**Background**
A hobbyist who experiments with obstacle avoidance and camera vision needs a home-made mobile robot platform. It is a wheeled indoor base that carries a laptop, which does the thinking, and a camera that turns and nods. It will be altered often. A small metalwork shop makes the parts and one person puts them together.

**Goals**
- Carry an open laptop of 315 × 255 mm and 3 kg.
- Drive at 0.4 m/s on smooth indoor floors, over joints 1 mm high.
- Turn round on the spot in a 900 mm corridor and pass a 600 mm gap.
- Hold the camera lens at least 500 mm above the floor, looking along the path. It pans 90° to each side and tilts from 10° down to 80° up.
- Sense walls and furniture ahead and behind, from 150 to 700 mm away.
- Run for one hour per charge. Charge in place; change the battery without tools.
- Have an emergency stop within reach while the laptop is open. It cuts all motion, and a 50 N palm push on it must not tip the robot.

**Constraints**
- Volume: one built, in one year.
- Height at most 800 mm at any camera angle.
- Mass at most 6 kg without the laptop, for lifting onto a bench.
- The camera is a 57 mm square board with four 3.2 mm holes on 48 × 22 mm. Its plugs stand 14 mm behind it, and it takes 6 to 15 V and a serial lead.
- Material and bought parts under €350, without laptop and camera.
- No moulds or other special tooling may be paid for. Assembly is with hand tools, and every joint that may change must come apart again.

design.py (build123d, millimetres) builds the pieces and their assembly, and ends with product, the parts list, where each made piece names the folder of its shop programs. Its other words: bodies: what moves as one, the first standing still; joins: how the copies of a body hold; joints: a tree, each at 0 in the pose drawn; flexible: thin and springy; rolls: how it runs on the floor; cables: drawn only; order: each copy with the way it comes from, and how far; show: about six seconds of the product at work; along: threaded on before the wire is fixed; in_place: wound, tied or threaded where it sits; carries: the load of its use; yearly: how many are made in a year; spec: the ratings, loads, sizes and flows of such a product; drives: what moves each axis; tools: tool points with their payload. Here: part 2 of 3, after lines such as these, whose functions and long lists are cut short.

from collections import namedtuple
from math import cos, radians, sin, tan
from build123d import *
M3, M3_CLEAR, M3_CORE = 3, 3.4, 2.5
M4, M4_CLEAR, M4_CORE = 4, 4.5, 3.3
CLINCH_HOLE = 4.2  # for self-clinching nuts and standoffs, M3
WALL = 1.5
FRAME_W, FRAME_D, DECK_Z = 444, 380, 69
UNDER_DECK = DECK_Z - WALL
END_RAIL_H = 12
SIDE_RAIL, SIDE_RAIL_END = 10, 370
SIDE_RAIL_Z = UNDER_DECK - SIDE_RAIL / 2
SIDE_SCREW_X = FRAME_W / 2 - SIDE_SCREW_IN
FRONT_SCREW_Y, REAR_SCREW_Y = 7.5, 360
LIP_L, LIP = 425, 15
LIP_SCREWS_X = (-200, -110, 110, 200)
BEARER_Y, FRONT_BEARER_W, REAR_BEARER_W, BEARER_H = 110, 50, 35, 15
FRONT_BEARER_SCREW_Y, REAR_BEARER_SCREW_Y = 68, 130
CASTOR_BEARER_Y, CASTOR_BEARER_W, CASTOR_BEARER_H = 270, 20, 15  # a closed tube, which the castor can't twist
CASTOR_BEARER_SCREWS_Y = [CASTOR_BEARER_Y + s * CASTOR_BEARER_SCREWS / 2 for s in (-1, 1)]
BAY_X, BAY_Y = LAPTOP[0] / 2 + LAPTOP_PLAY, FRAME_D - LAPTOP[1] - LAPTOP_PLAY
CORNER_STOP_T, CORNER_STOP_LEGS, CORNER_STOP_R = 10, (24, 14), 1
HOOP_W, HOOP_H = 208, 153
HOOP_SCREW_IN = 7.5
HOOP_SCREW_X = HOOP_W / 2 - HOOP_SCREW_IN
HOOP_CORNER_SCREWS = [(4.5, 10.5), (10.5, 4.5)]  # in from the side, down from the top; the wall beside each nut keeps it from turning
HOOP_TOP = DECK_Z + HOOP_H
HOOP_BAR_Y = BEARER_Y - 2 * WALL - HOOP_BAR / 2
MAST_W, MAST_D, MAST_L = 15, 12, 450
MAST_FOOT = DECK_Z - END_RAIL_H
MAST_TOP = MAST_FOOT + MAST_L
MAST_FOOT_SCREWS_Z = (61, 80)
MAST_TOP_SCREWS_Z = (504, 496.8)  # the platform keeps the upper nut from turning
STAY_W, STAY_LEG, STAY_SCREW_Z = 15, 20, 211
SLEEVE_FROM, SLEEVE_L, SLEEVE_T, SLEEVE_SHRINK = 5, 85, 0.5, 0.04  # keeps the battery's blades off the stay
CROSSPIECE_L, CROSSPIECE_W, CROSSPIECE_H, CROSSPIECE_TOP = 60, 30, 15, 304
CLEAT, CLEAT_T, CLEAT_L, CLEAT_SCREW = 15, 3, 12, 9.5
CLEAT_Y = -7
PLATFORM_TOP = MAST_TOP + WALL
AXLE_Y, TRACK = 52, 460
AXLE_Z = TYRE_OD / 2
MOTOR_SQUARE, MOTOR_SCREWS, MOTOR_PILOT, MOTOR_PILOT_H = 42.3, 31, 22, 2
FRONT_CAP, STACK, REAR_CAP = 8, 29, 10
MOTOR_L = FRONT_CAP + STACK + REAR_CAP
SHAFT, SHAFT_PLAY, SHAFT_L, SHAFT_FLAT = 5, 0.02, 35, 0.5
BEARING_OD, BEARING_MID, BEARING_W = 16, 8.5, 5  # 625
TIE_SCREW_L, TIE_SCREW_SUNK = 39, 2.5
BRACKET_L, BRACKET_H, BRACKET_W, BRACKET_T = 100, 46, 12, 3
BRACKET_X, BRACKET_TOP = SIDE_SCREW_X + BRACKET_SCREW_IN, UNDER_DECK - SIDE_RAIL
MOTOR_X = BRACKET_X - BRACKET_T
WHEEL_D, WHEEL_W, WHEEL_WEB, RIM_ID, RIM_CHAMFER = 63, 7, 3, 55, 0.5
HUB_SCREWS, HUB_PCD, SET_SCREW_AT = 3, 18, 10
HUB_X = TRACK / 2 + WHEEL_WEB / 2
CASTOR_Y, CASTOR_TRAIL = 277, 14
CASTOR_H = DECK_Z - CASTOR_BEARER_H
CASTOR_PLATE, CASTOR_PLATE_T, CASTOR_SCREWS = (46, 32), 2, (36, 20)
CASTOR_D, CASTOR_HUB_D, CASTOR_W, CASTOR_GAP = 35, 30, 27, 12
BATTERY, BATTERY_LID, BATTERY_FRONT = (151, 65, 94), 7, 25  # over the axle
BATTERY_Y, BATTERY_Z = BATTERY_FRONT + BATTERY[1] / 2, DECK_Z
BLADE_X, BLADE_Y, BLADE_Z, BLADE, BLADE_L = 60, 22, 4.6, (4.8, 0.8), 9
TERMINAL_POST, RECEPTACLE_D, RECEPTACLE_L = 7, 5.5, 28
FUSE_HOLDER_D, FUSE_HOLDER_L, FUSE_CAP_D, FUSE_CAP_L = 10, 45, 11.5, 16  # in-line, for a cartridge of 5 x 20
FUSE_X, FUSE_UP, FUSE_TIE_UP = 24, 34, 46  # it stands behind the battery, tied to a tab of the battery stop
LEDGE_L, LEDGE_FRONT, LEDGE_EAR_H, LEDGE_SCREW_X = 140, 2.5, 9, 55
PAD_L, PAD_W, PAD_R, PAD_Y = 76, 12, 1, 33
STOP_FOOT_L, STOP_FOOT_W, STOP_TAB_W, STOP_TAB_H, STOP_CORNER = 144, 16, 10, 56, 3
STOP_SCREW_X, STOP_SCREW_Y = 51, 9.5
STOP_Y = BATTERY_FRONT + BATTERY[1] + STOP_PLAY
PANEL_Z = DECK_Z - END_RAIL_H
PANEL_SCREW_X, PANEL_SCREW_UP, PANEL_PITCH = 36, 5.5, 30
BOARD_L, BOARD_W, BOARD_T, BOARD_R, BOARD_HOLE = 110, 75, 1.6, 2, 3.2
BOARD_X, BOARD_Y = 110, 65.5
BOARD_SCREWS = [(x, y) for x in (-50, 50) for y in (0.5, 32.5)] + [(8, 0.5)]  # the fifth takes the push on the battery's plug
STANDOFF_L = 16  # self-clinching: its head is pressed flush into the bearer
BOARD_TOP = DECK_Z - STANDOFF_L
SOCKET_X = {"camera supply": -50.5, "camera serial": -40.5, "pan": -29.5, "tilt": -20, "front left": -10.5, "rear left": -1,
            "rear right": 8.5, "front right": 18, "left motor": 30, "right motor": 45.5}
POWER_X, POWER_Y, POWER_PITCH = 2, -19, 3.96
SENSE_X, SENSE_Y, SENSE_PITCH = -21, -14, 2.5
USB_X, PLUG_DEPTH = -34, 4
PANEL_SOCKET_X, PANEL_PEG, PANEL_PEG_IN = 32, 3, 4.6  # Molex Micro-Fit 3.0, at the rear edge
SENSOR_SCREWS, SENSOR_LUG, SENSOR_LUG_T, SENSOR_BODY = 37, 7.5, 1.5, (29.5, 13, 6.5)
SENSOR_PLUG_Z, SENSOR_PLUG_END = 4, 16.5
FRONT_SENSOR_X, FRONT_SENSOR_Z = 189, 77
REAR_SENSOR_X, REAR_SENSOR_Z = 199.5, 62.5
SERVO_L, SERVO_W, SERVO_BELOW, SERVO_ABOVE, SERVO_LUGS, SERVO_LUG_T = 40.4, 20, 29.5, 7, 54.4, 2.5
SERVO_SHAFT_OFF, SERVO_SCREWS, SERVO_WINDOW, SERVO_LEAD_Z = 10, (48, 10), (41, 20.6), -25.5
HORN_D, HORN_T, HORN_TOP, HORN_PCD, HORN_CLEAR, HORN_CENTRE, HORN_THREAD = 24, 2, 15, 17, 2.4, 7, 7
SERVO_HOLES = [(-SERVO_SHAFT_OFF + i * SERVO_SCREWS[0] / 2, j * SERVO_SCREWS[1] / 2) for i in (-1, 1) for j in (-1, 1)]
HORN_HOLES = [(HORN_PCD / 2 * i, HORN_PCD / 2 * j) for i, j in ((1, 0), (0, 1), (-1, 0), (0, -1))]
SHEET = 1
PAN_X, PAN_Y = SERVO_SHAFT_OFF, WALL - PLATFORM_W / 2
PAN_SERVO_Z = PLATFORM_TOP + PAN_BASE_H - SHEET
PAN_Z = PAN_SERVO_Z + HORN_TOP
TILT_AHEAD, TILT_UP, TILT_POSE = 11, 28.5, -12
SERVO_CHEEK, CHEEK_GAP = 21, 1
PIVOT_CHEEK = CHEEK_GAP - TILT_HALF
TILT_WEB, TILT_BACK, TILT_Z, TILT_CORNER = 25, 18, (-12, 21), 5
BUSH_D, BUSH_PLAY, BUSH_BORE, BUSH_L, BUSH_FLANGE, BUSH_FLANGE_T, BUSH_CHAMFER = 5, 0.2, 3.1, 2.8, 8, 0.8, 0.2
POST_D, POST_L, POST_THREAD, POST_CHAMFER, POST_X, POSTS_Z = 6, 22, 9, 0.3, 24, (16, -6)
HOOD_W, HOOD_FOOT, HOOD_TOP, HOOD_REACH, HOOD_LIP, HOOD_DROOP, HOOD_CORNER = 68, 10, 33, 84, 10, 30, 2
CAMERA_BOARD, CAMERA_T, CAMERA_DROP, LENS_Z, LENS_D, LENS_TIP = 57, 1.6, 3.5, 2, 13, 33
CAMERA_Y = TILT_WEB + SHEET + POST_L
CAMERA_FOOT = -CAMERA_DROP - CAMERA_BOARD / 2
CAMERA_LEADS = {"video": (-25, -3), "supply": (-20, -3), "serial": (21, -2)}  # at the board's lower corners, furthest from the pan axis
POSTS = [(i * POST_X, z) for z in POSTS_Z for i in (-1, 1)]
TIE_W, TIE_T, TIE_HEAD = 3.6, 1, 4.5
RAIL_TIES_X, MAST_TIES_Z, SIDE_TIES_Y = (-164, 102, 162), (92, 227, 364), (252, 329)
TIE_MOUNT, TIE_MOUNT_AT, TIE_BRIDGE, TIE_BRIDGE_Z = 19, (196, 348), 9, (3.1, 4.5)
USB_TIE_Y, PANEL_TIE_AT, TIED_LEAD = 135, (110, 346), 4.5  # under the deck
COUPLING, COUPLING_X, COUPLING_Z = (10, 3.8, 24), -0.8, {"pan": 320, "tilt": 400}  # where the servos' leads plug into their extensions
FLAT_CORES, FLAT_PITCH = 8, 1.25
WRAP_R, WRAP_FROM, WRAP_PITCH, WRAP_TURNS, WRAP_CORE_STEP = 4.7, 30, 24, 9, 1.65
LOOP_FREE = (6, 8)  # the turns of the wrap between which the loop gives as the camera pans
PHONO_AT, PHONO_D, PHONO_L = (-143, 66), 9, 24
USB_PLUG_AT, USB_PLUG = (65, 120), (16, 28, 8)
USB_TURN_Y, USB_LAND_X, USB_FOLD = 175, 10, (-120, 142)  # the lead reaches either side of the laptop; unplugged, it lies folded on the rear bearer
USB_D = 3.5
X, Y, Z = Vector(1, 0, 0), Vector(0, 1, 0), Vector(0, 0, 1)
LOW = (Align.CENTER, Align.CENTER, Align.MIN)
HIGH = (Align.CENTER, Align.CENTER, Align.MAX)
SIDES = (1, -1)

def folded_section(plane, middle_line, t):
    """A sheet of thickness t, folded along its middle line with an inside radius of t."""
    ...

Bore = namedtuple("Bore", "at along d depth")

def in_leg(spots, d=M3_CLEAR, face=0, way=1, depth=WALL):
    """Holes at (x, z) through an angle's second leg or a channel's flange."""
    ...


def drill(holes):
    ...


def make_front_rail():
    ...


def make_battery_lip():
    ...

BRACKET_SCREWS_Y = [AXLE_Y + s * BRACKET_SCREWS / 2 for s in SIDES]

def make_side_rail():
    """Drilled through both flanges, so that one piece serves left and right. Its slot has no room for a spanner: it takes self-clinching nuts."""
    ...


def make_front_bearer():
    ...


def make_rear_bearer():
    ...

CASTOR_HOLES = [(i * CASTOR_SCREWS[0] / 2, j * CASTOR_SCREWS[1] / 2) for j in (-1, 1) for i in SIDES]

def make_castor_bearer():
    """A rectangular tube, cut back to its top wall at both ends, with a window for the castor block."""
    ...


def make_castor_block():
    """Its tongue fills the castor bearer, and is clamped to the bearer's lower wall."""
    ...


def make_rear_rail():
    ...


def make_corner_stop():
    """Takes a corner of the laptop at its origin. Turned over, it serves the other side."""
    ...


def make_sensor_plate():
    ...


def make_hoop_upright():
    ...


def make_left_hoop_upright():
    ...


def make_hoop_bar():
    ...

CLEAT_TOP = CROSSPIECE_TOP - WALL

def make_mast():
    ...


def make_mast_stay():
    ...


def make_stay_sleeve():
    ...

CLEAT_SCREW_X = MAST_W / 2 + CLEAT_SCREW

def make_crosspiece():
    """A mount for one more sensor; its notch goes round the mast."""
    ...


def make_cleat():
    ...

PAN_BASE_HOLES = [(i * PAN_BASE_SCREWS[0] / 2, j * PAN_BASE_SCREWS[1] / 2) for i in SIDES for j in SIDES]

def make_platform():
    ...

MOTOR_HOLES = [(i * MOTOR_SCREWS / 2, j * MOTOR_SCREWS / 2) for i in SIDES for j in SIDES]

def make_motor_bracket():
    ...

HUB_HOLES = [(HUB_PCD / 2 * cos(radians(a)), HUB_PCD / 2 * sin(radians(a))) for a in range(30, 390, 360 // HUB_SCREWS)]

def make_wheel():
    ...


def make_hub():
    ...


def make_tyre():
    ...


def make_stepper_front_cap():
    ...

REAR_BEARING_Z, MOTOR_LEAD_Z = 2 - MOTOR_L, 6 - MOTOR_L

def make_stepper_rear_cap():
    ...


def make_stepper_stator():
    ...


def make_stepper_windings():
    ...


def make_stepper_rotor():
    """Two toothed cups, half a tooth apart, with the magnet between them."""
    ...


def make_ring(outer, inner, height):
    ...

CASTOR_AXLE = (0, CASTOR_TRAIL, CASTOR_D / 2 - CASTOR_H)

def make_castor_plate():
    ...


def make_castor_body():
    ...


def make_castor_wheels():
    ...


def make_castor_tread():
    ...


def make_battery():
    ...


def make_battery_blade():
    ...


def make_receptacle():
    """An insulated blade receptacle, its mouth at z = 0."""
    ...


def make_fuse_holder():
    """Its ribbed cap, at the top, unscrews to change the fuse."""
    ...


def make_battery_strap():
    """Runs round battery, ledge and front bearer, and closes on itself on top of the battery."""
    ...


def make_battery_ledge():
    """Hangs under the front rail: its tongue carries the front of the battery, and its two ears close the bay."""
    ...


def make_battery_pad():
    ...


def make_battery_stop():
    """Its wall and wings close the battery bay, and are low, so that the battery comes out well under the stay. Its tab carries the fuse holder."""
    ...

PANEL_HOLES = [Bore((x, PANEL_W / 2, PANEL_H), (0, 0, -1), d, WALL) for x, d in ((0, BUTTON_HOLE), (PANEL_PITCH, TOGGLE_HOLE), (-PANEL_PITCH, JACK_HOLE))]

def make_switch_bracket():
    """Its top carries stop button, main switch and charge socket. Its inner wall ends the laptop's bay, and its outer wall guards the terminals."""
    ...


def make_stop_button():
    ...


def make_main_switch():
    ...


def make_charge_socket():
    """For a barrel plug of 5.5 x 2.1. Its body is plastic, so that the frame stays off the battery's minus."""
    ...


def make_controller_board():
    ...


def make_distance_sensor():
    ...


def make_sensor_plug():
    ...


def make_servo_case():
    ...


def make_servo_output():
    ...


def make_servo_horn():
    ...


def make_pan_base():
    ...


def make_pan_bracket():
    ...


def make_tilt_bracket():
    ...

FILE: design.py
HOOD_FOLD = [(TILT_WEB - SHEET / 2, HOOD_FOOT), (TILT_WEB - SHEET / 2, HOOD_TOP - SHEET / 2), (HOOD_REACH, HOOD_TOP - SHEET / 2),
             (HOOD_REACH + HOOD_LIP * cos(radians(HOOD_DROOP)), HOOD_TOP - SHEET / 2 - HOOD_LIP * sin(radians(HOOD_DROOP)))]


def make_hood():
    with BuildPart() as hood:
        extrude(folded_section(Plane.YZ, HOOD_FOLD, SHEET), HOOD_W / 2, both=True)
        fillet(hood.edges().filter_by(lambda e: abs(e.length - SHEET) < 0.01), HOOD_CORNER)
        drill(in_leg(POSTS[:2], face=TILT_WEB - SHEET, depth=SHEET))
    return hood.part


def make_pivot_bush():
    with BuildPart() as bush:
        Cylinder((BUSH_D - BUSH_PLAY) / 2, BUSH_L, align=LOW)
        chamfer(bush.edges().sort_by(Axis.Z)[-1], BUSH_CHAMFER)
        Cylinder(BUSH_FLANGE / 2, BUSH_FLANGE_T, align=HIGH)
        Hole(BUSH_BORE / 2)
    return bush.part


def make_camera_post():
    with BuildPart() as post:
        Cylinder(POST_D / 2, POST_L, align=LOW)
        chamfer(post.edges().filter_by(GeomType.CIRCLE), POST_CHAMFER)
        Hole(M3_CORE / 2)
        drill([Bore((0, 0, 0), (0, 0, 1), M3, POST_THREAD), Bore((0, 0, POST_L), (0, 0, -1), M3, POST_THREAD)])
    return post.part


# ---- Camera (bought): the back of its board at y = 0, looking along Y

FACING = Plane.XZ.offset(-CAMERA_T)


def make_camera_board():
    with BuildPart() as board:
        with BuildSketch(Plane.XZ):
            with Locations((0, -CAMERA_DROP)):
                Rectangle(CAMERA_BOARD, CAMERA_BOARD)
            with Locations(*POSTS):
                Circle(1.6, mode=Mode.SUBTRACT)
        extrude(amount=-CAMERA_T)
        with BuildSketch(FACING):  # the soldered ends of the headers' pins
            for x, z, columns, rows in ((-7, -28, 6, 2), (11, -28, 3, 2), (21, -17, 4, 1), (8, -13, 6, 1), (-24, -22, 2, 4), (-25, 5, 1, 5)):
                with Locations((x, z)):
                    with GridLocations(2.54, 2.54, columns, rows):
                        Circle(0.7)
        extrude(amount=-1)
    return board.part


def make_camera_module():
    """The sensor's own board, on its pin header."""
    with BuildPart() as module:
        with BuildSketch(FACING):
            with Locations((0, 19)):
                Rectangle(40, 5)
        extrude(amount=-5)
        with BuildSketch(FACING.offset(-5)):
            with Locations((0, 7)):
                Rectangle(40, 32)
        extrude(amount=-CAMERA_T)
        with BuildSketch(FACING.offset(-5 - CAMERA_T)):
            with Locations((0, 19)):
                with GridLocations(2.54, 2.54, 15, 2):
                    Circle(0.7)
        extrude(amount=-1)
    return module.part


def make_camera_lens():
    """The M12 lens in its holder."""
    with BuildPart() as lens:
        with BuildSketch(FACING.offset(-5 - CAMERA_T)):
            with Locations((0, LENS_Z)):
                RectangleRounded(20, 20, 2)
        extrude(amount=-5)
        with Locations(Plane((0, 10, LENS_Z), z_dir=Y)):
            Cylinder(8.5, 8, align=LOW)
            Cylinder(6, LENS_TIP - 10, align=LOW)
        with Locations(Plane((0, LENS_TIP, LENS_Z), z_dir=Y)):
            Cylinder(LENS_D / 2, 3, align=HIGH)
            Cone(2, 5, 2, align=HIGH, mode=Mode.SUBTRACT)
    return lens.part


def make_camera_crystal():
    with BuildPart() as crystal:
        with BuildSketch(FACING):
            with Locations((-7, -21)):
                SlotOverall(16, 6)
        extrude(amount=-3.5)
    return crystal.part


def make_camera_plugs():
    """The headers and plugs on the back of the board."""
    with BuildPart() as plugs:
        with Locations((0, 0, CAMERA_FOOT + 4)):
            Box(36, 14, 13, align=(Align.CENTER, Align.MAX, Align.MIN))
            Box(30, 3, 36, align=(Align.CENTER, Align.MAX, Align.MIN))
        for (x, y), width in zip(CAMERA_LEADS.values(), (5, 5, 12)):
            with Locations((x, y, CAMERA_FOOT)):
                Box(width, -2 * y, 14, align=LOW)
    return plugs.part


# ---- Ties and plugs (bought)

def make_tie(bundle, head_at, tail=0):
    """A cable tie, drawn tight round the outline of what it holds."""
    with BuildPart() as tie:
        with BuildSketch():
            Polygon(*bundle, align=None)
            offset(amount=TIE_T)
        extrude(amount=TIE_W / 2, both=True)
        with Locations(head_at):
            Box(TIE_HEAD, TIE_HEAD, TIE_HEAD)
            if tail:
                Box(tail, TIE_T, TIE_W, align=(Align.MIN, Align.CENTER, Align.CENTER))
        with BuildSketch():
            Polygon(*bundle, align=None)
        extrude(amount=TIE_HEAD, both=True, mode=Mode.SUBTRACT)
    return tie.part


def make_rail_tie():
    return make_tie([(0, -END_RAIL_H), (LIP - 3, -END_RAIL_H), (LIP, 3 - END_RAIL_H), (LIP, WALL), (WALL, LIP), (0, LIP)], (LIP / 2, LIP - 4))


def make_mast_tie():
    return make_tie([(-MAST_W / 2, -MAST_D), (MAST_W / 2, -MAST_D), (MAST_W / 2, 0), (-MAST_W / 2, 0)], (-MAST_W / 2, -MAST_D / 2))


def make_side_tie():
    return make_tie([(-SIDE_RAIL, -SIDE_RAIL), (0, -SIDE_RAIL), (0, 0), (-SIDE_RAIL, 0)], (1.5, -1), tail=8)


def make_fuse_tie():
    half, r = STOP_TAB_W / 2, FUSE_HOLDER_D / 2
    holder = RegularPolygon(r, 12, major_radius=False, rotation=15).vertices().sort_by(Axis.X)
    return make_tie([(-half, -WALL - r), (half, -WALL - r), *[(v.X, v.Y) for v in holder[::-1] if v.Y > 0]], (half + 1, -r / 2))


def make_lead_tie():
    """Through a tie mount's bridge, and round the lead that lies on it."""
    half, (under, over) = TIE_BRIDGE / 2, TIE_BRIDGE_Z
    return make_tie([(-half, under), (half, under), (half, over), (half / 2, over + TIED_LEAD), (-half / 2, over + TIED_LEAD), (-half, over)], (half, over + TIED_LEAD / 2))


def make_tie_mount():
    with BuildPart() as mount:
        with BuildSketch():
            RectangleRounded(TIE_MOUNT, TIE_MOUNT, 2)
        extrude(amount=1.5)
        Box(TIE_BRIDGE, TIE_BRIDGE, TIE_BRIDGE_Z[1], align=LOW)
        with Locations((0, 0, 1.5)):
            Box(TIE_BRIDGE, 4, TIE_BRIDGE_Z[0] - 1.5, align=LOW, mode=Mode.SUBTRACT)
    return mount.part


def make_servo_extension():
    """The extension lead's socket, with the servo's plug in it."""
    width, thick, length = COUPLING
    with BuildPart() as coupling:
        Box(width, thick, length - 6, align=LOW)
        Box(7.9, 2.6, length, align=LOW)
    return coupling.part


def make_video_plug():
    with BuildPart() as plug:
        Cylinder(PHONO_D / 2, PHONO_L, align=LOW)
        chamfer(plug.edges().sort_by(Axis.Z)[0], 4, 1.5, reference=plug.faces().filter_by(GeomType.CYLINDER)[0])
        with Locations((0, 0, PHONO_L)):
            Cylinder(1.6, 8, align=LOW)
    return plug.part


def make_usb_plug():
    with BuildPart() as plug:
        Box(*USB_PLUG, align=LOW)
        fillet(plug.edges().filter_by(Axis.Y), 2)
        with Locations((0, -USB_PLUG[1] / 2, USB_PLUG[2] / 2)):
            Box(12, 8, 4.5, align=(Align.CENTER, Align.MAX, Align.CENTER))
    return plug.part


# ---- Standard fasteners, these have a cross recess
# Plain and self-clinching nuts, set screws and screws in tapped holes are set with medium threadlocker.

def make_pan_screw(d, length, head, height):
    with BuildPart() as screw:
        Cylinder(head / 2, height, align=LOW)
        fillet(screw.edges().sort_by(Axis.Z)[-1], height / 2)
        Cylinder(d / 2, length, align=HIGH)
        with Locations((0, 0, height)):
            with PolarLocations(0, 2, angular_range=180):
                Box(head / 2, d / 5, height / 2, align=HIGH, mode=Mode.SUBTRACT)
    return screw.part


def make_nut(d, flats, height):
    with BuildPart() as nut:
        with BuildSketch():
            RegularPolygon(flats / 2, 6, major_radius=False)
            Circle(d / 2, mode=Mode.SUBTRACT)
        extrude(amount=height)
    return nut.part


def make_lock_nut():
    with BuildPart() as nut:
        with BuildSketch():
            RegularPolygon(2.75, 6, major_radius=False)
        extrude(amount=2.4)
        Cylinder(2.6, 4, align=LOW)
        Hole(M3 / 2)
    return nut.part


def make_clinch_nut():
    with BuildPart() as nut:
        Cylinder(3.15, 1.5, align=LOW)
        Cylinder(CLINCH_HOLE / 2, 0.9, align=HIGH)
        Hole(M3 / 2)
    return nut.part


def make_tapping_screw():
    blank = make_pan_screw(2.2, 4.7, 4.2, 1.8)
    with BuildPart() as screw:
        add(blank)
        with Locations((0, 0, -4.7)):
            Cone(0.2, 1.1, 1.8, align=HIGH)
    return screw.part


def make_set_screw():
    with BuildPart() as screw:
        Cylinder(M3 / 2, 4, align=HIGH)
        with BuildSketch():
            RegularPolygon(0.75, 6, major_radius=False)
        extrude(amount=-1.5, mode=Mode.SUBTRACT)
    return screw.part


# ---- Where the pieces stand

def at(origin, x=X, z=Z):
    return Plane(origin, x, z).location


def spot(place, *point):
    return (place * Pos(*point)).position


def heading(place, way):
    return spot(place, *way) - place.position


MOTORS = [at((s * MOTOR_X, AXLE_Y, AXLE_Z), s * Y, s * X) for s in SIDES]
WHEELS = [motor * Pos(0, 0, TRACK / 2 - MOTOR_X) for motor in MOTORS]
HUBS = [motor * Pos(0, 0, HUB_X - MOTOR_X) for motor in MOTORS]
BEARINGS = [motor * Pos(0, 0, z) for motor in MOTORS for z in (-BEARING_W, REAR_BEARING_Z)]
CASTOR = Pos(0, CASTOR_Y, CASTOR_H)
CASTOR_BODY = CASTOR * Rot(0, 0, 180)
CASTOR_WHEELS = CASTOR_BODY * at(CASTOR_AXLE, Y, X)
SENSORS = ([at((s * FRONT_SENSOR_X, 0, FRONT_SENSOR_Z), X, -Y) for s in SIDES]
           + [at((s * REAR_SENSOR_X, FRAME_D + WALL, REAR_SENSOR_Z), -X, Y) for s in SIDES])
BLADES = [Pos(BLADE_X, BATTERY_Y + s * BLADE_Y, BATTERY_Z + BATTERY[2]) for s in (-1, 1)]
RECEPTACLES = [blade * at((-3, 0, BLADE_Z), Z, -X) for blade in BLADES]
STOP = Pos(0, STOP_Y, DECK_Z)
FUSE = STOP * Pos(FUSE_X, WALL + FUSE_HOLDER_D / 2, FUSE_UP)
PANEL = Pos(0, FRAME_D, PANEL_Z)
BUTTON, TOGGLE, JACK = (PANEL * Pos(hole.at) for hole in PANEL_HOLES)
LEAD_MOUNTS = [at((BOARD_X + USB_X, USB_TIE_Y, UNDER_DECK), X, -Z), at((*PANEL_TIE_AT, UNDER_DECK), Y, -Z)]
TIED_Z = UNDER_DECK - TIE_BRIDGE_Z[1] - TIED_LEAD / 2
COUPLINGS = {name: Pos(COUPLING_X, -WALL - COUPLING[1] / 2, z) for name, z in COUPLING_Z.items()}
BOARD = Pos(BOARD_X, BOARD_Y, BOARD_TOP - BOARD_T)
PAN = Pos(PAN_X, PAN_Y, PAN_Z)
TILT = PAN * Location((0, TILT_AHEAD, TILT_UP), (TILT_POSE, 0, 0))
SERVOS = [Pos(PAN_X, PAN_Y, PAN_SERVO_Z), PAN * at((SERVO_CHEEK, TILT_AHEAD, TILT_UP), Y, X)]
HORNS = [SERVOS[0], TILT * at((SERVO_CHEEK, 0, 0), Y, X)]
BUSH = PAN * at((PIVOT_CHEEK - BUSH_L, TILT_AHEAD, TILT_UP), Y, X)
CAMERA = TILT * Pos(0, CAMERA_Y, 0)

# The slack loop of the camera's leads, from the top of the mast round to below the camera
LOOP = [Vector(p) for p in ((-26, -24, 497), (-30, -27, 482), (-33, -26, 461), (-33, -22, 440), (-30, -15, 420), (-25, -3, 403), (-17, 14, 392),
                            (-9, 34, 400), (-5, 46, 420), (-2, 51, 442), (0, 53, 464), (1, 54, 486), (2, 54, 510))]
LOOP_PATH, LOOP_NORMAL = Spline(*LOOP), Vector(0.92, -0.39, 0)

# Each screw: the step that it belongs to, its size, where its head bears, the way it points,
# the grip under its nut (None in a tapped hole), the side from which that nut is brought to the screw's tip, its kind, and the way that its corners point
NUT, LOCK_NUT, CLINCH_NUT = "Nut M3", "Lock nut M3", "Clinch nut M3"
Bolt = namedtuple("Bolt", "step size at way grip side nut corners", defaults=(None, None, NUT, None))


def side_bolts(step, ys):
    return [Bolt(step, "M3x6", (s * SIDE_SCREW_X, y, DECK_Z), -Z, 2 * WALL, -s * X, CLINCH_NUT) for s in SIDES for y in ys]


def servo_bolts(step, servo, head_z, way):
    return [Bolt(step, "M3x8", spot(servo, x, y, head_z), heading(servo, way), SHEET + SERVO_LUG_T, nut=LOCK_NUT) for x, y in SERVO_HOLES]


def horn_bolts(name, horn):
    return ([Bolt(f"{name} horn", "M3x8", spot(horn, 0, 0, HORN_TOP), heading(horn, -Z))]
            + [Bolt(f"{name} bracket", "ST2.2x6.5", spot(horn, x, y, HORN_TOP + SHEET), heading(horn, -Z)) for x, y in HORN_HOLES])


def drive_bolts(name, s, motor, wheel):
    return ([Bolt(f"{name} bracket", "M3x8", (s * SIDE_SCREW_X, y, BRACKET_TOP - BRACKET_T), Z, BRACKET_T + WALL, -s * X, CLINCH_NUT) for y in BRACKET_SCREWS_Y]
            + [Bolt(f"{name} motor", "M3x6", spot(motor, x, y, BRACKET_T), -s * X) for x, y in MOTOR_HOLES]
            + [Bolt(f"{name} wheel", "M3x8", spot(wheel, x, y, -WHEEL_WEB / 2), s * X) for x, y in HUB_HOLES])


BOLTS = [
    *side_bolts("front rail", [FRONT_SCREW_Y]),
    *side_bolts("castor bearer", CASTOR_BEARER_SCREWS_Y),
    *side_bolts("rear rail", [REAR_SCREW_Y]),
    *side_bolts("bearers", [FRONT_BEARER_SCREW_Y, REAR_BEARER_SCREW_Y]),
    *[Bolt("lip", "M3x6", (x, FRONT_SCREW_Y, DECK_Z + WALL), -Z, 2 * WALL) for x in LIP_SCREWS_X],
    *[Bolt("ledge", "M3x8", (s * LEDGE_SCREW_X, FRONT_SCREW_Y, DECK_Z + WALL), -Z, 3 * WALL) for s in SIDES],
    *[Bolt("castor", "M4x10", spot(CASTOR, x, y, -CASTOR_PLATE_T), Z) for x, y in CASTOR_HOLES],
    *drive_bolts("right", 1, MOTORS[0], WHEELS[0]),
    *drive_bolts("left", -1, MOTORS[1], WHEELS[1]),
    *[Bolt("board", "M3x6", spot(BOARD, x, y, 0), Z) for x, y in BOARD_SCREWS],
    *[Bolt("sensors", size, spot(sensor, s * SENSOR_SCREWS / 2, 0, SENSOR_LUG_T), heading(sensor, -Z), SENSOR_LUG_T + walls * WALL, side)
      for sensors, size, walls, side in ((SENSORS[:2], "M3x6", 1, None), (SENSORS[2:], "M3x8", 2, -Z)) for sensor in sensors for s in SIDES],
    *[Bolt("switch bracket", "M3x6", spot(PANEL, s * PANEL_SCREW_X, WALL, PANEL_SCREW_UP), -Y, 2 * WALL) for s in SIDES],
    *[Bolt("battery stop", "M3x6", spot(STOP, s * STOP_SCREW_X, STOP_SCREW_Y, WALL), -Z, 2 * WALL) for s in SIDES],
    *[Bolt("uprights", "M3x8", (s * HOOP_SCREW_X, BEARER_Y - 2 * WALL, DECK_Z + HOOP_SCREW_IN), Y, 3 * WALL) for s in SIDES],
    *[Bolt("hoop bar", "M3x6", (s * (HOOP_W / 2 - inward), BEARER_Y - WALL, HOOP_TOP - down), -Y, 2 * WALL, -Z, corners=Z if inward < down else X)
      for s in SIDES for inward, down in HOOP_CORNER_SCREWS],
    *[Bolt("mast", "M3x6", (0, -WALL, z), Y, 2 * WALL, side) for z, side in zip(MAST_FOOT_SCREWS_Z, (-Z, Z))],
    Bolt("stay", "M3x6", (0, -WALL, STAY_SCREW_Z), Y, 2 * WALL),
    Bolt("stay on hoop", "M3x6", (0, HOOP_BAR_Y, HOOP_TOP + WALL), -Z, 2 * WALL),
    Bolt("cleat", "M3x8", (-MAST_W / 2 - CLEAT_T, CLEAT_Y, CLEAT_TOP - CLEAT_SCREW), X, CLEAT_T + WALL, -Y),
    Bolt("crosspiece", "M3x8", (-CLEAT_SCREW_X, CLEAT_Y, CROSSPIECE_TOP), -Z, CLEAT_T + WALL),
    *[Bolt("platform", "M3x6", (0, WALL, z), -Y, 2 * WALL) for z in MAST_TOP_SCREWS_Z],
    *servo_bolts("pan servo", SERVOS[0], -SERVO_LUG_T, Z),
    *[Bolt("pan base", "M3x6", (x, PAN_Y + y, MAST_TOP), Z, WALL + SHEET) for x, y in PAN_BASE_HOLES],
    *horn_bolts("pan", HORNS[0]),
    *servo_bolts("tilt servo", SERVOS[1], SHEET, -Z),  # heads outside the cheek, where a straight driver reaches them
    *horn_bolts("tilt", HORNS[1]),
    Bolt("pivot", "M3x10", spot(BUSH, 0, 0, -BUSH_FLANGE_T), X, BUSH_FLANGE_T + BUSH_L + SHEET, nut=LOCK_NUT),
    *[Bolt("posts", "M3x8", spot(TILT, x, TILT_WEB - SHEET * (z > HOOD_FOOT), z), heading(TILT, Y)) for x, z in POSTS],
    *[Bolt("camera", "M3x8", spot(CAMERA, x, CAMERA_T, z), heading(TILT, -Y)) for x, z in POSTS],
]
NUTS = [bolt for bolt in BOLTS if bolt.grip]


def sized(size):
    return [bolt for bolt in BOLTS if bolt.size == size]


def screw_places(size):
    return [Plane(bolt.at, z_dir=-bolt.way).location for bolt in sized(size)]


def with_nut(kind):
    return [bolt for bolt in NUTS if bolt.nut == kind]


def nut_places(kind):
    """Two flats of most nuts lie toward the nearest wall."""
    return [at(Vector(b.at) + b.way * b.grip, b.corners or (X if abs(b.way.Y) > 0.5 else Z if abs(b.way.X) > 0.5 else Y), b.way) for b in with_nut(kind)]


def screws_of(*steps):
    return [f"Screw {b.size}-{sized(b.size).index(b) + 1}" for b in BOLTS if b.step in steps]


def nuts_of(*steps):
    return [f"{b.nut}-{with_nut(b.nut).index(b) + 1}" for b in NUTS if b.step in steps]


def copies(name, *numbers):
    return [f"{name}-{n}" for n in numbers]


def put(names, way, travel=30):
    return {"put": [names] if isinstance(names, str) else names, "from": list(way), "travel": travel}


def fasten(step):
    """The steps that put in one set of screws, and run the loose nuts onto them."""
    screws, nuts = {}, {}
    for name, bolt in zip(screws_of(step), [b for b in BOLTS if b.step == step]):
        screws.setdefault(tuple(round(-v, 4) for v in bolt.way), []).append(name)
    for name, bolt in zip(nuts_of(step), [b for b in NUTS if b.step == step]):
        if bolt.nut != CLINCH_NUT:
            moves = (bolt.way * 4, bolt.side * 15) if bolt.side else (bolt.way * 12,)
            nuts.setdefault(tuple(tuple(round(v, 4) for v in move) for move in moves), []).append(name)
    return [put(names, way, 15) for way, names in screws.items()] + [{"put": names, "path": [list(move) for move in path]} for path, names in nuts.items()]


def clinched(n, s):
    """A side rail, with its nuts slid in and pressed into the flanges."""
    nuts = [(f"{CLINCH_NUT}-{k}", bolt) for k, bolt in enumerate(with_nut(CLINCH_NUT), 1) if bolt.side == -s * X]
    return {"group": f"side rail {n}", "steps": [{"put": [f"Side rail-{n}"]},
            *[{"put": [name for name, bolt in nuts if bolt.way == way], "path": [list(way * 1.5), list(-s * X * 15)]} for way in (-Z, Z)]]}


def motor_parts(n):
    return ([f"Stepper {part}-{n}" for part in ("front cap", "stator", "windings", "rear cap", "rotor")]
            + copies("Stepper bearing outer", 2 * n - 1, 2 * n) + copies("Stepper bearing inner", 2 * n - 1, 2 * n)
            + copies("Stepper tie screw", *range(4 * n - 3, 4 * n + 1)))


def wheel_body(name, n):
    return [f"Stepper rotor-{n}", *copies("Stepper bearing inner", 2 * n - 1, 2 * n), f"Hub-{n}", f"Wheel-{n}", f"Tyre-{n}", f"Set screw-{n}", *screws_of(f"{name} wheel")]


def drive_steps(name, n, s):
    return [{"group": f"{name} motor", "steps": [{"put": [f"Motor bracket-{n}"]}, put(motor_parts(n), -s * X, 45), *fasten(f"{name} motor")]},
            put(f"@{name} motor", -Z, 60), *fasten(f"{name} bracket"),
            {"group": f"{name} wheel", "steps": [{"put": [f"Wheel-{n}"]}, put(f"Tyre-{n}", s * X, 12), put(f"Hub-{n}", s * X), *fasten(f"{name} wheel")]},
            put(f"@{name} wheel", s * X, 40), put(f"Set screw-{n}", Z, 10)]


def run(corners, bend):
    """Straight runs with rounded corners, as (body, point, direction). A corner is a point on the frame, or (body, point)."""
    bodies = [c[0] if isinstance(c, tuple) and isinstance(c[0], str) else "frame" for c in corners]
    points = [Vector(c if body == "frame" else c[1]) for body, c in zip(bodies, corners)]
    ways = [(b - a).normalized() for a, b in zip(points, points[1:])]
    lengths = [(b - a).length for a, b in zip(points, points[1:])]
    wanted = [0] + [bend * tan(radians(a.get_angle(b) / 2)) for a, b in zip(ways, ways[1:])] + [0]
    shares = [min(1, length / (a + b + 1e-9)) for length, a, b in zip(lengths, wanted, wanted[1:])]
    through = [(bodies[0], points[0], ways[0])]
    for k in range(1, len(points) - 1):
        cut = wanted[k] * min(shares[k - 1], shares[k])
        through += [(bodies[k], points[k] - ways[k - 1] * cut, ways[k - 1]), (bodies[k], points[k] + ways[k] * cut, ways[k])]
    through.append((bodies[-1], points[-1], ways[-1]))
    return [now for before, now in zip([None] + through, through) if before is None or (now[1] - before[1]).length > 0.5]


def carried(stations, across):
    """Gives each station a direction across the run, without twist."""
    last = stations[0][2]
    for body, point, way in stations:
        if last.get_angle(way) > 0.1:
            across = across.rotate(Axis((0, 0, 0), last.cross(way)), last.get_angle(way))
        yield body, point, way, across
        last = way


def wire(d, colour, stations):
    return {"d": d, "finish": colour, "through": [[body, [round(v, 2) for v in point], [round(v, 3) for v in way]] for body, point, way in stations]}


def cores(d, colours, stations):
    """One wire of diameter d for each colour, laid side by side through the same stations."""
    stations = list(carried(stations, Plane(stations[0][1], z_dir=stations[0][2]).x_dir))
    pitch_radius = d / 2 / sin(radians(180 / len(colours))) if len(colours) > 1 else 0
    return [wire(d, colour, [(body, point + across.rotate(Axis((0, 0, 0), way), 360 * k / len(colours)) * pitch_radius, way) for body, point, way, across in stations])
            for k, colour in enumerate(colours)]


def lead(d, colours, *corners, bend=8):
    return cores(d, colours, run(corners, bend))


RED, DARK_RED, ORANGE, YELLOW, BROWN = "#c8281e plastic", "#8f1d1d plastic", "#d9772b plastic", "#d9b23a plastic", "#5a3320 plastic"
BLACK, BEIGE = "black plastic", "#b9ad98 plastic"
SERVO_CORES, SENSOR_CORES, MOTOR_CORES = [YELLOW, RED, BROWN], [RED, YELLOW, BROWN], [RED, ORANGE, YELLOW, BROWN]


def to_socket(name, lane_y):
    """From a lane along the front rail into a socket on the board's front edge."""
    x, z = BOARD_X + SOCKET_X[name], BOARD_TOP + 3
    return (x, lane_y, z + 3), (x, BOARD_Y - BOARD_W / 2 + PLUG_DEPTH, z)


def power_pin(pole, z=BOARD_TOP + 11):
    return (BOARD_X + POWER_X + pole * POWER_PITCH / 2, BOARD_Y + POWER_Y, z)


def up_the_mast(name, x, y, lane_y, dip):
    """From the board, under the front rail and up inside the mast."""
    return *to_socket(name, lane_y)[::-1], (x, lane_y, MAST_FOOT + 2), (x, 4, dip), (x, y, dip)


def into_camera(name, across=0):
    """Up into a plug at the camera's lower edge."""
    x, y = CAMERA_LEADS[name]
    return [("tilt", spot(CAMERA, x + across, y, CAMERA_FOOT - below), heading(TILT, Z)) for below in (4, 0)]


def on_the_loop(turns, point):
    """The stations of a point that runs along the loop. The mast carries the loop's first leg, and its second leg swings round with the camera."""
    return [("frame" if n <= LOOP_FREE[0] else "pan", point(n), (point(n + 0.01) - point(n - 0.01)).normalized()) for n in turns if not LOOP_FREE[0] < n < LOOP_FREE[1]]


def camera_lead(name, d, colours, corners, across, bend):
    """Up the mast, round the loop and into the camera."""
    def beside_the_middle(turns):
        return LOOP_PATH @ ((WRAP_FROM + turns * WRAP_PITCH) / LOOP_PATH.length) + LOOP_NORMAL * across

    loop = on_the_loop([n / 2 for n in range(-1, 2 * WRAP_TURNS + 1)], beside_the_middle)
    return cores(d, colours, run([*corners, LOOP[0] + LOOP_NORMAL * across, loop[0][1]], bend)[:-1] + loop + into_camera(name))


def on_the_wrap(turns, core):
    """A point of one core of the flat cable, where this is wound round the loop."""
    u = (WRAP_FROM + turns * WRAP_PITCH + core * WRAP_CORE_STEP) / LOOP_PATH.length
    along = LOOP_PATH % u
    outward = (LOOP_NORMAL - along * along.dot(LOOP_NORMAL)).normalized()
    return LOOP_PATH @ u + outward.rotate(Axis((0, 0, 0), along), 360 * turns) * WRAP_R


def flat_cable():
    """From the board up the mast's right flange, then wound round the other leads of the camera."""
    x, z, flange, middle = BOARD_X + SOCKET_X["camera serial"], BOARD_TOP + 2, MAST_W / 2 - WALL - 0.7, -(MAST_D + WALL) / 2
    lying = [(x, BOARD_Y - BOARD_W / 2 + PLUG_DEPTH, z), (x, 18, z), (x - 12, 18, z)]
    on_edge = [(18, 32, 59), (flange, 32, 59), (flange, 20, 59), (flange, 9, 48), (flange, middle, 48), (flange, middle, 445), (flange - 1, -20, 460), (-12, -30, 470)]
    stations = [*carried(run(lying, 9), X), *carried(run(on_edge, 9), -Z)]
    for k in range(FLAT_CORES):
        core = k - (FLAT_CORES - 1) / 2
        wrap = on_the_loop([n / 6 for n in range(1, 6 * WRAP_TURNS + 1)], lambda turns: on_the_wrap(turns, core))
        yield wire(FLAT_PITCH, BEIGE, [(body, point + across * core * FLAT_PITCH, way) for body, point, way, across in stations] + wrap + into_camera("serial", -core * FLAT_PITCH))


def servo_lead(name, x, lane_y, dip, *corners, bend):
    """The extension from the board to its coupling in the mast, and the servo's own lead from there on."""
    y, low, high = -6.6, COUPLINGS[name].position, spot(COUPLINGS[name], 0, 0, COUPLING[2])
    return (lead(1.1, SERVO_CORES, *up_the_mast(name, x, y, lane_y, dip), (x, y, low.Z - 14), low - Z * 4, low, bend=bend)
            + lead(1.1, SERVO_CORES, high, high + Z * 4, (x, y, high.Z + 14), (x, y, corners[0][2] - 13), *corners, bend=bend))


def front_sensor_lead(name, sensor, s, lane_y):
    plug = spot(sensor, 0, -SENSOR_PLUG_END, SENSOR_PLUG_Z)
    return lead(1.1, SENSOR_CORES, plug, (plug.X, plug.Y, 38), (plug.X + s * 2, lane_y + 3, 38), (plug.X + s * 2, lane_y, 59), *to_socket(name, lane_y))

def rear_sensor_lead(name, sensor, s, lane_y):
    plug, inside, beside, z = spot(sensor, 0, -SENSOR_PLUG_END, SENSOR_PLUG_Z), s * (SIDE_SCREW_X + 1.5), s * (SIDE_SCREW_X - 10), SIDE_RAIL_Z - 2
    return lead(1.1, SENSOR_CORES, plug, (plug.X, plug.Y, 31), (s * 203, 368, 31), (beside, 358, z), (inside, 346, z), (inside, 115, z),
                (beside, 103, z), (beside, lane_y, z + 1.5), *to_socket(name, lane_y))


def motor_lead(name, motor, lane_y):
    start = spot(motor, 0, MOTOR_SQUARE / 2 - 1, MOTOR_LEAD_Z)
    return lead(1.2, MOTOR_CORES, start, (start.X, start.Y, 63), (start.X, lane_y, 61), *to_socket(name, lane_y))


def sense_wire(colour, pole, *over_the_lid):
    """One wire of the thin pair by which the controller reads the battery's voltage; the pair's plus is taken behind the fuse."""
    x, y = BOARD_X + SENSE_X + pole * SENSE_PITCH / 2, BOARD_Y + SENSE_Y
    return lead(1.3, [colour], *over_the_lid, (81, y + pole, 173), (x - 5, y, 130), (x, y, 80), (x, y, BOARD_TOP + 6), bend=20)


def panel_lead():
    """Four cores from the board, inside the right side rail and under the rear rail to the switch bracket, and the two links between its terminals."""
    x, inside, z, low = BOARD_X + PANEL_SOCKET_X, FRAME_W / 2 - SIDE_RAIL + TIED_LEAD / 2, SIDE_RAIL_Z - 1.3, PANEL_Z - 5
    switch_in, switch_out = (spot(TOGGLE, s * 3, 0, -16.5) for s in SIDES)
    stop_in, stop_out = (spot(BUTTON, s * 3, 0, -30) for s in SIDES)
    jack_plus, jack_minus = (spot(JACK, s * 2, 0, -16) for s in SIDES)
    trunk = lead(1.8, [YELLOW, RED, ORANGE, BLACK], (x, BOARD_Y + BOARD_W / 2 - PANEL_PEG_IN, BOARD_TOP + 4), (x, 130, BOARD_TOP + 4), (198, 140, z), (inside, 156, z), (inside, PANEL_TIE_AT[1] - 2, z),
                 (190, PANEL_TIE_AT[1], TIED_Z), (40, PANEL_TIE_AT[1], TIED_Z), (14, 360, low), (14, FRAME_D + 4, low), bend=10)
    for core, tab in zip(trunk, (stop_out, switch_in, switch_out, jack_minus)):
        end = Vector(core["through"][-1][1])
        core["through"] += wire(1.8, None, run([end, end + Y * 8, (tab.X, tab.Y, end.Z + 4), tab], 6))["through"][1:]
    links = [lead(1.8, [colour], a, a + Vector(0, side, -9), b + Vector(0, side, -9), b, bend=6)
             for colour, a, b, side in ((ORANGE, switch_out, stop_in, 4), (RED, switch_in, jack_plus, 11))]
    return trunk + links[0] + links[1]


def usb_lead():
    """From the controller through its tie, out from under the rear bearer, and along the top of that to its plug."""
    x, (fold_x, fold_y), (plug_x, plug_y), lying = BOARD_X + USB_X, USB_FOLD, USB_PLUG_AT, DECK_Z + USB_D / 2
    return lead(USB_D, ["black rubber"], (x, BOARD_Y + BOARD_W / 2, TIED_Z), (x, USB_TURN_Y, TIED_Z), ((x + USB_LAND_X) / 2, USB_TURN_Y, lying), (USB_LAND_X, fold_y, lying),
                (fold_x, fold_y, lying), (fold_x, plug_y, lying), (plug_x - USB_PLUG[1] / 2, plug_y, DECK_Z + USB_PLUG[2] / 2), bend=(fold_y - plug_y) / 2)


if __name__ == "__main__":
    side_rail, corner_stop, motor_bracket, wheel, hub, tyre = make_side_rail(), make_corner_stop(), make_motor_bracket(), make_wheel(), make_hub(), make_tyre()
    front_cap, stator, windings, rear_cap, rotor = make_stepper_front_cap(), make_stepper_stator(), make_stepper_windings(), make_stepper_rear_cap(), make_stepper_rotor()
    outer_ring, inner_ring = make_ring(BEARING_OD, BEARING_MID + 0.1, BEARING_W), make_ring(BEARING_MID, SHAFT, BEARING_W)
    tie_screw = make_pan_screw(M3, TIE_SCREW_L, 5.6, 2.4)
    tread, blade, sensor, sensor_plug = make_castor_tread(), make_battery_blade(), make_distance_sensor(), make_sensor_plug()
    servo_case, servo_output, servo_horn, post = make_servo_case(), make_servo_output(), make_servo_horn(), make_camera_post()
    rail_tie, mast_tie, side_tie, lead_tie, tie_mount = make_rail_tie(), make_mast_tie(), make_side_tie(), make_lead_tie(), make_tie_mount()
    sensor_plate, receptacle, extension = make_sensor_plate(), make_receptacle(), make_servo_extension()
    screw_m3x6, screw_m3x8, screw_m3x10 = (make_pan_screw(M3, length, 5.6, 2.4) for length in (6, 8, 10))
    screw_m4x10, tapping_screw = make_pan_screw(M4, 10, 8, 3.1), make_tapping_screw()
    lock_nut, clinch_nut = make_lock_nut(), make_clinch_nut()
    nut, set_screw, standoff = make_nut(M3, 5.5, 2.4), make_set_screw(), make_ring(CLINCH_HOLE, M3, STANDOFF_L)
    assembly = Compound(children=[
        at((0, 0, DECK_Z), -X, -Z) * make_front_rail(),  # Front rail-1
        Pos(0, 0, DECK_Z) * make_battery_lip(),  # Battery lip-1
        *[at((s * FRAME_W / 2, 0, SIDE_RAIL_Z), Y, -s * X) * side_rail for s in SIDES],  # Side rail
        at((0, BEARER_Y, UNDER_DECK), -X) * make_front_bearer(),  # Front bearer-1
        Pos(0, BEARER_Y, UNDER_DECK) * make_rear_bearer(),  # Rear bearer-1
        Pos(0, CASTOR_BEARER_Y, DECK_Z - CASTOR_BEARER_H / 2) * make_castor_bearer(),  # Castor bearer-1
        at((0, FRAME_D, DECK_Z), X, -Z) * make_rear_rail(),  # Rear rail-1
        *[at((s * BAY_X, BAY_Y, DECK_Z + CORNER_STOP_T / 2), s * X, s * Z) * corner_stop for s in SIDES],  # Corner stop
        CASTOR * make_castor_block(),  # Castor block-1
        CASTOR * make_castor_plate(),  # Castor plate-1
        CASTOR_BODY * make_castor_body(),  # Castor body-1
        CASTOR_WHEELS * make_castor_wheels(),  # Castor wheels-1
        *[CASTOR_WHEELS * Pos(0, 0, s * (CASTOR_W + CASTOR_GAP) / 4) * tread for s in SIDES],  # Castor tread
        *[at((s * BRACKET_X, AXLE_Y, BRACKET_TOP), s * Y, -s * X) * motor_bracket for s in SIDES],  # Motor bracket
        *[place * front_cap for place in MOTORS],  # Stepper front cap
        *[place * stator for place in MOTORS],  # Stepper stator
        *[place * windings for place in MOTORS],  # Stepper windings
        *[place * rear_cap for place in MOTORS],  # Stepper rear cap
        *[place * rotor for place in MOTORS],  # Stepper rotor
        *[place * outer_ring for place in BEARINGS],  # Stepper bearing outer
        *[place * inner_ring for place in BEARINGS],  # Stepper bearing inner
        *[place * at((x, y, TIE_SCREW_SUNK - MOTOR_L), X, -Z) * tie_screw for place in MOTORS for x, y in MOTOR_HOLES],  # Stepper tie screw
        *[place * hub for place in HUBS],  # Hub
        *[place * at((0, SHAFT / 2 - SHAFT_FLAT + 4, SET_SCREW_AT), X, Y) * set_screw for place in HUBS],  # Set screw
        *[place * wheel for place in WHEELS],  # Wheel
        *[place * tyre for place in WHEELS],  # Tyre
        at((HOOP_W / 2, BEARER_Y - WALL, DECK_Z + HOOP_H / 2), Z, -Y) * make_hoop_upright(),  # Hoop upright-1
        at((-HOOP_W / 2, BEARER_Y - WALL, DECK_Z + HOOP_H / 2), -Z, -Y) * make_left_hoop_upright(),  # Left hoop upright-1
        at((0, HOOP_BAR_Y, HOOP_TOP), X, -Z) * make_hoop_bar(),  # Hoop bar-1
        at((0, 0, MAST_FOOT), Z, -Y) * make_mast(),  # Mast-1
        Pos(0, 0, HOOP_TOP) * make_mast_stay(),  # Mast stay-1
        at((0, SLEEVE_FROM, HOOP_TOP + WALL / 2), X, Y) * make_stay_sleeve(),  # Stay sleeve-1
        at((-MAST_W / 2, CLEAT_Y, CLEAT_TOP), Y, -X) * make_cleat(),  # Cleat-1
        at((0, -CROSSPIECE_W, CROSSPIECE_TOP), -X, -Z) * make_crosspiece(),  # Crosspiece-1
        at((0, WALL, PLATFORM_TOP), X, -Z) * make_platform(),  # Platform-1
        Pos(0, PAN_Y, PLATFORM_TOP) * make_pan_base(),  # Pan base-1
        *[place * servo_case for place in SERVOS],  # Servo case
        *[place * servo_output for place in HORNS],  # Servo output
        *[place * servo_horn for place in HORNS],  # Servo horn
        *[place * extension for place in COUPLINGS.values()],  # Servo extension
        PAN * make_pan_bracket(),  # Pan bracket-1
        BUSH * make_pivot_bush(),  # Pivot bush-1
        TILT * make_tilt_bracket(),  # Tilt bracket-1
        TILT * make_hood(),  # Hood-1
        *[TILT * at((x, TILT_WEB + SHEET, z), X, Y) * post for x, z in POSTS],  # Camera post
        CAMERA * make_camera_board(),  # Camera board-1
        CAMERA * make_camera_module(),  # Camera module-1
        CAMERA * make_camera_lens(),  # Camera lens-1
        CAMERA * make_camera_crystal(),  # Camera crystal-1
        CAMERA * make_camera_plugs(),  # Camera plugs-1
        *[place * sensor_plate for place in SENSORS[2:]],  # Sensor plate
        *[place * sensor for place in SENSORS],  # Distance sensor
        *[place * sensor_plug for place in SENSORS],  # Sensor plug
        Pos(0, 0, UNDER_DECK - WALL) * make_battery_ledge(),  # Battery ledge-1
        Pos(0, PAD_Y, UNDER_DECK) * make_battery_pad(),  # Battery pad-1
        Pos(0, BATTERY_Y, BATTERY_Z) * make_battery(),  # Battery-1
        *[place * blade for place in BLADES],  # Battery blade
        RECEPTACLES[0] * receptacle,  # Minus receptacle-1
        RECEPTACLES[1] * receptacle,  # Plus receptacle-1
        FUSE * make_fuse_holder(),  # Fuse holder-1
        FUSE * Pos(0, 0, FUSE_TIE_UP - FUSE_UP) * make_fuse_tie(),  # Fuse tie-1
        STOP * make_battery_stop(),  # Battery stop-1
        make_battery_strap(),  # Battery strap-1
        PANEL * make_switch_bracket(),  # Switch bracket-1
        BUTTON * make_stop_button(),  # Stop button-1
        BUTTON * at((0, 0, -WALL), X, -Z) * make_nut(16, 19, 4),  # Stop button nut-1
        TOGGLE * make_main_switch(),  # Main switch-1
        TOGGLE * make_nut(6, 8, 2),  # Main switch nut-1
        JACK * make_charge_socket(),  # Charge socket-1
        JACK * at((0, 0, -WALL), X, -Z) * make_nut(8, 11, 2),  # Charge socket nut-1
        BOARD * make_controller_board(),  # Controller board-1
        *[at((BOARD_X + x, BOARD_Y + y, DECK_Z), X, -Z) * standoff for x, y in BOARD_SCREWS],  # Standoff
        *[at((x, 0, DECK_Z), Y, X) * rail_tie for x in RAIL_TIES_X],  # Rail tie
        *[Pos(0, 0, z) * mast_tie for z in MAST_TIES_Z],  # Mast tie
        *[at((s * FRAME_W / 2, y, UNDER_DECK), s * X, -s * Y) * side_tie for s in SIDES for y in SIDE_TIES_Y],  # Side tie
        *[place * tie_mount for place in (Pos(*TIE_MOUNT_AT, DECK_Z), *LEAD_MOUNTS)],  # Tie mount
        *[place * Rot(90, 0, 0) * lead_tie for place in LEAD_MOUNTS],  # Lead tie
        at((*PHONO_AT, DECK_Z + PHONO_D / 2), Y, X) * make_video_plug(),  # Video plug-1
        at((*USB_PLUG_AT, DECK_Z), Y) * make_usb_plug(),  # USB plug-1
        *[place * screw_m3x6 for place in screw_places("M3x6")],  # Screw M3x6
        *[place * screw_m3x8 for place in screw_places("M3x8")],  # Screw M3x8
        *[place * screw_m4x10 for place in screw_places("M4x10")],  # Screw M4x10
        *[place * screw_m3x10 for place in screw_places("M3x10")],  # Screw M3x10
        *[place * tapping_screw for place in screw_places("ST2.2x6.5")],  # Screw ST2.2x6.5
        *[place * nut for place in nut_places(NUT)],  # Nut M3
        *[place * lock_nut for place in nut_places(LOCK_NUT)],  # Lock nut M3
        *[place * clinch_nut for place in nut_places(CLINCH_NUT)],  # Clinch nut M3
    ])

PROFILE = {"material": "aluminium 6063-T6", "finish": "aluminium"}
BENT = {"material": "aluminium 5052-H32", "finish": "aluminium"}
MACHINED = {"material": "aluminium 6061-T6", "finish": "aluminium"}
STEPPER = "NEMA 17 hybrid stepper motor 1.8 deg 1.2 A 0.44 N m, long shaft"
SERVO = "standard hobby servo 5 V 0.35 N m, 400 mm lead with JR plug"
TWIN_CASTOR = "twin-wheel swivel castor 35 with plate"
VISION = "CMUcam2 camera board 6-15 V 0.2 A"
RANGER = "Sharp GP2D12 infrared distance sensor 5 V 33 mA with plug"
LEAD_ACID = "sealed lead-acid battery 12 V 7 Ah"
MUSHROOM = "latching emergency stop button 16 mm 5 A, normally closed"
RECEPTACLE = {"bought": "insulated blade receptacle clip 4.8", "finish": "black plastic", "grams": 1.5}
CAMERA_PARTS = ["Camera board-1", "Camera module-1", "Camera lens-1", "Camera crystal-1", "Camera plugs-1"]
TILT_STEPS = ("tilt horn", "tilt bracket", "posts", "camera")
PAN_STEPS = ("pan horn", "pan bracket", "tilt servo", "pivot")
PAN_LEAD = spot(SERVOS[0], SERVO_L / 2 - SERVO_SHAFT_OFF + 1.5, 0, SERVO_LEAD_Z)
TILT_LEAD = spot(SERVOS[1], SERVO_L / 2 - SERVO_SHAFT_OFF + 1.5, 0, SERVO_LEAD_Z)
MINUS_LEAD, PLUS_LEAD = (spot(place, 0, 0, RECEPTACLE_L) for place in RECEPTACLES)
FUSE_IN, FUSE_OUT = FUSE.position, spot(FUSE, 0, 0, FUSE_HOLDER_L)
STANDOFFS = copies("Standoff", *range(1, len(BOARD_SCREWS) + 1))


def made(kind, *names):
    return {name: {"folder": name.lower().replace(" ", "_"), **kind} for name in names}


product = {
    "name": "Home-made mobile robot platform",
    "yearly": 1,
    "pieces": {
        **made(PROFILE, "Front rail", "Battery lip", "Side rail", "Front bearer", "Rear bearer", "Castor bearer", "Rear rail", "Motor bracket",
               "Hoop upright", "Left hoop upright", "Hoop bar", "Mast", "Cleat", "Crosspiece", "Platform"),
        **made(BENT, "Mast stay", "Battery ledge", "Battery stop", "Switch bracket", "Sensor plate", "Pan base", "Pan bracket", "Tilt bracket", "Hood"),
        **made(MACHINED, "Castor block", "Hub", "Camera post"),
        **made({**MACHINED, "finish": "#8c1626 anodised aluminium"}, "Wheel"),
        **made({"material": "brass C360", "finish": "brass"}, "Pivot bush"),
        **made({"material": "rubber", "finish": "black rubber"}, "Battery pad"),
        **made({"material": "rubber", "finish": "#b4b4b2 rubber"}, "Corner stop"),
        **made({"material": "FR4", "finish": "green plastic"}, "Controller board"),
        "Stepper front cap": {"bought": STEPPER, "finish": "aluminium", "grams": 24, "threads": [
            {"male": False, "d": M3, "pitch": 0.5, "from": [x, y, 0], "to": [x, y, -FRONT_CAP]} for x, y in MOTOR_HOLES]},
        "Stepper stator": {"bought": STEPPER, "finish": "#2b2c2e paint", "grams": 165},
        "Stepper windings": {"bought": STEPPER, "finish": "copper", "grams": 45},
        "Stepper rear cap": {"bought": STEPPER, "finish": "aluminium", "grams": 28},
        "Stepper rotor": {"bought": STEPPER, "finish": "steel", "grams": 80},
        "Stepper bearing outer": {"bought": STEPPER, "finish": "steel", "grams": 3.5},
        "Stepper bearing inner": {"bought": STEPPER, "finish": "steel", "grams": 1.5},
        "Stepper tie screw": {"bought": STEPPER, "finish": "zinc steel", "grams": 2, "threads": [
            {"male": True, "d": M3, "pitch": 0.5, "from": [0, 0, 6 - TIE_SCREW_L], "to": [0, 0, -TIE_SCREW_L]}]},
        "Tyre": {"bought": "NBR O-ring 55 x 2.5, stretched on", "finish": "black rubber", "material": "rubber NBR", "grams": 1.1},
        "Castor plate": {"bought": TWIN_CASTOR, "finish": "zinc steel", "grams": 32},
        "Castor body": {"bought": TWIN_CASTOR, "finish": "black plastic", "grams": 11},
        "Castor wheels": {"bought": TWIN_CASTOR, "finish": "black plastic", "grams": 12},
        "Castor tread": {"bought": TWIN_CASTOR, "finish": "#a9a9a6 plastic", "grams": 2},
        "Servo case": {"bought": SERVO, "finish": "black plastic", "grams": 40},
        "Servo output": {"bought": SERVO, "finish": "white plastic", "grams": 2, "threads": [
            {"male": False, "d": M3, "pitch": 0.5, "from": [0, 0, HORN_TOP - HORN_T], "to": [0, 0, HORN_TOP - HORN_T - HORN_THREAD]}]},
        "Servo horn": {"bought": "round servo horn 24, 24 teeth", "finish": "white plastic", "material": "PA6", "grams": 1.3},
        "Servo extension": {"bought": "servo extension lead 500 mm, JR socket and plug", "finish": "black plastic", "grams": 6},
        "Camera board": {"bought": VISION, "finish": "#14552f plastic", "grams": 17},
        "Camera module": {"bought": VISION, "finish": "#1d6b38 plastic", "grams": 7},
        "Camera lens": {"bought": VISION, "finish": "black plastic", "grams": 8},
        "Camera crystal": {"bought": VISION, "finish": "steel", "grams": 1},
        "Camera plugs": {"bought": VISION, "finish": "black plastic", "grams": 8},
        "Distance sensor": {"bought": RANGER, "finish": "black plastic", "grams": 3.5},
        "Sensor plug": {"bought": RANGER, "finish": "#e6e0cc plastic", "grams": 0.5},
        "Battery": {"bought": LEAD_ACID, "finish": "black plastic", "grams": 2378},
        "Battery blade": {"bought": LEAD_ACID, "finish": "zinc steel", "grams": 2.5},
        "Minus receptacle": RECEPTACLE,
        "Plus receptacle": RECEPTACLE,
        "Fuse holder": {"bought": "in-line fuse holder with screw cap and 5 A fuse 5 x 20", "finish": "black plastic", "grams": 6},
        "Battery strap": {"bought": "hook-and-loop strap 12 x 400", "finish": "black fabric", "material": "fabric", "grams": 3},
        "Stay sleeve": {"bought": "heat-shrink sleeve 12.7", "finish": "black plastic", "material": "LDPE", "flexible": True, "grams": 1.5},
        "Stop button": {"bought": MUSHROOM, "finish": "red plastic", "grams": 16, "threads": [
            {"male": True, "d": 16, "pitch": 1, "from": [0, 0, 0], "to": [0, 0, -12]}]},
        "Stop button nut": {"bought": "panel nut M16x1", "finish": "black plastic", "grams": 1, "threads": [
            {"male": False, "d": 16, "pitch": 1, "from": [0, 0, 0], "to": [0, 0, 4]}]},
        "Main switch": {"bought": "toggle switch 30 V 6 A", "finish": "steel", "grams": 5, "threads": [
            {"male": True, "d": 6, "pitch": 0.75, "from": [0, 0, 5], "to": [0, 0, -WALL]}]},
        "Main switch nut": {"bought": "panel nut M6x0.75", "finish": "steel", "grams": 0.4, "threads": [
            {"male": False, "d": 6, "pitch": 0.75, "from": [0, 0, 0], "to": [0, 0, 2]}]},
        "Charge socket": {"bought": "insulated DC panel socket 5.5 x 2.1, 5 A", "finish": "black plastic", "grams": 3, "threads": [
            {"male": True, "d": 8, "pitch": 0.75, "from": [0, 0, 0], "to": [0, 0, -8]}]},
        "Charge socket nut": {"bought": "panel nut M8x0.75", "finish": "steel", "grams": 0.8, "threads": [
            {"male": False, "d": 8, "pitch": 0.75, "from": [0, 0, 0], "to": [0, 0, 2]}]},
        "Standoff": {"bought": "STANDOFF M3x16"},
        "Rail tie": {"bought": "cable tie 140 x 3.6", "finish": "black plastic", "material": "PA6", "flexible": True, "grams": 0.5},
        "Mast tie": {"bought": "cable tie 100 x 3.6", "finish": "black plastic", "material": "PA6", "flexible": True, "grams": 0.3},
        "Side tie": {"bought": "cable tie 80 x 3.6", "finish": "black plastic", "material": "PA6", "flexible": True, "grams": 0.3},
        "Lead tie": {"bought": "cable tie 80 x 3.6", "finish": "black plastic", "material": "PA6", "flexible": True, "grams": 0.3},
        "Fuse tie": {"bought": "cable tie 80 x 3.6", "finish": "black plastic", "material": "PA6", "flexible": True, "grams": 0.3},
        "Tie mount": {"bought": "self-adhesive cable tie mount 19", "finish": "black plastic", "material": "ABS", "grams": 0.8},
        "Video plug": {"bought": "phono plug", "finish": "#e3cf5a plastic", "grams": 5},
        "USB plug": {"bought": "USB A plug on a 500 mm lead to mini-B", "finish": "black plastic", "grams": 7},
        "Screw M3x6": {"bought": "ISO7045 M3x6"},
        "Screw M3x8": {"bought": "ISO7045 M3x8"},
        "Screw M4x10": {"bought": "ISO7045 M4x10"},
        "Screw M3x10": {"bought": "ISO7045 M3x10"},
        "Screw ST2.2x6.5": {"bought": "TAPPING 2.2x6.5"},
        "Set screw": {"bought": "ISO4026 M3x4"},
        "Nut M3": {"bought": "ISO4032 M3"},
        "Lock nut M3": {"bought": "ISO10511 M3"},
        "Clinch nut M3": {"bought": "CLINCH M3"},
    },
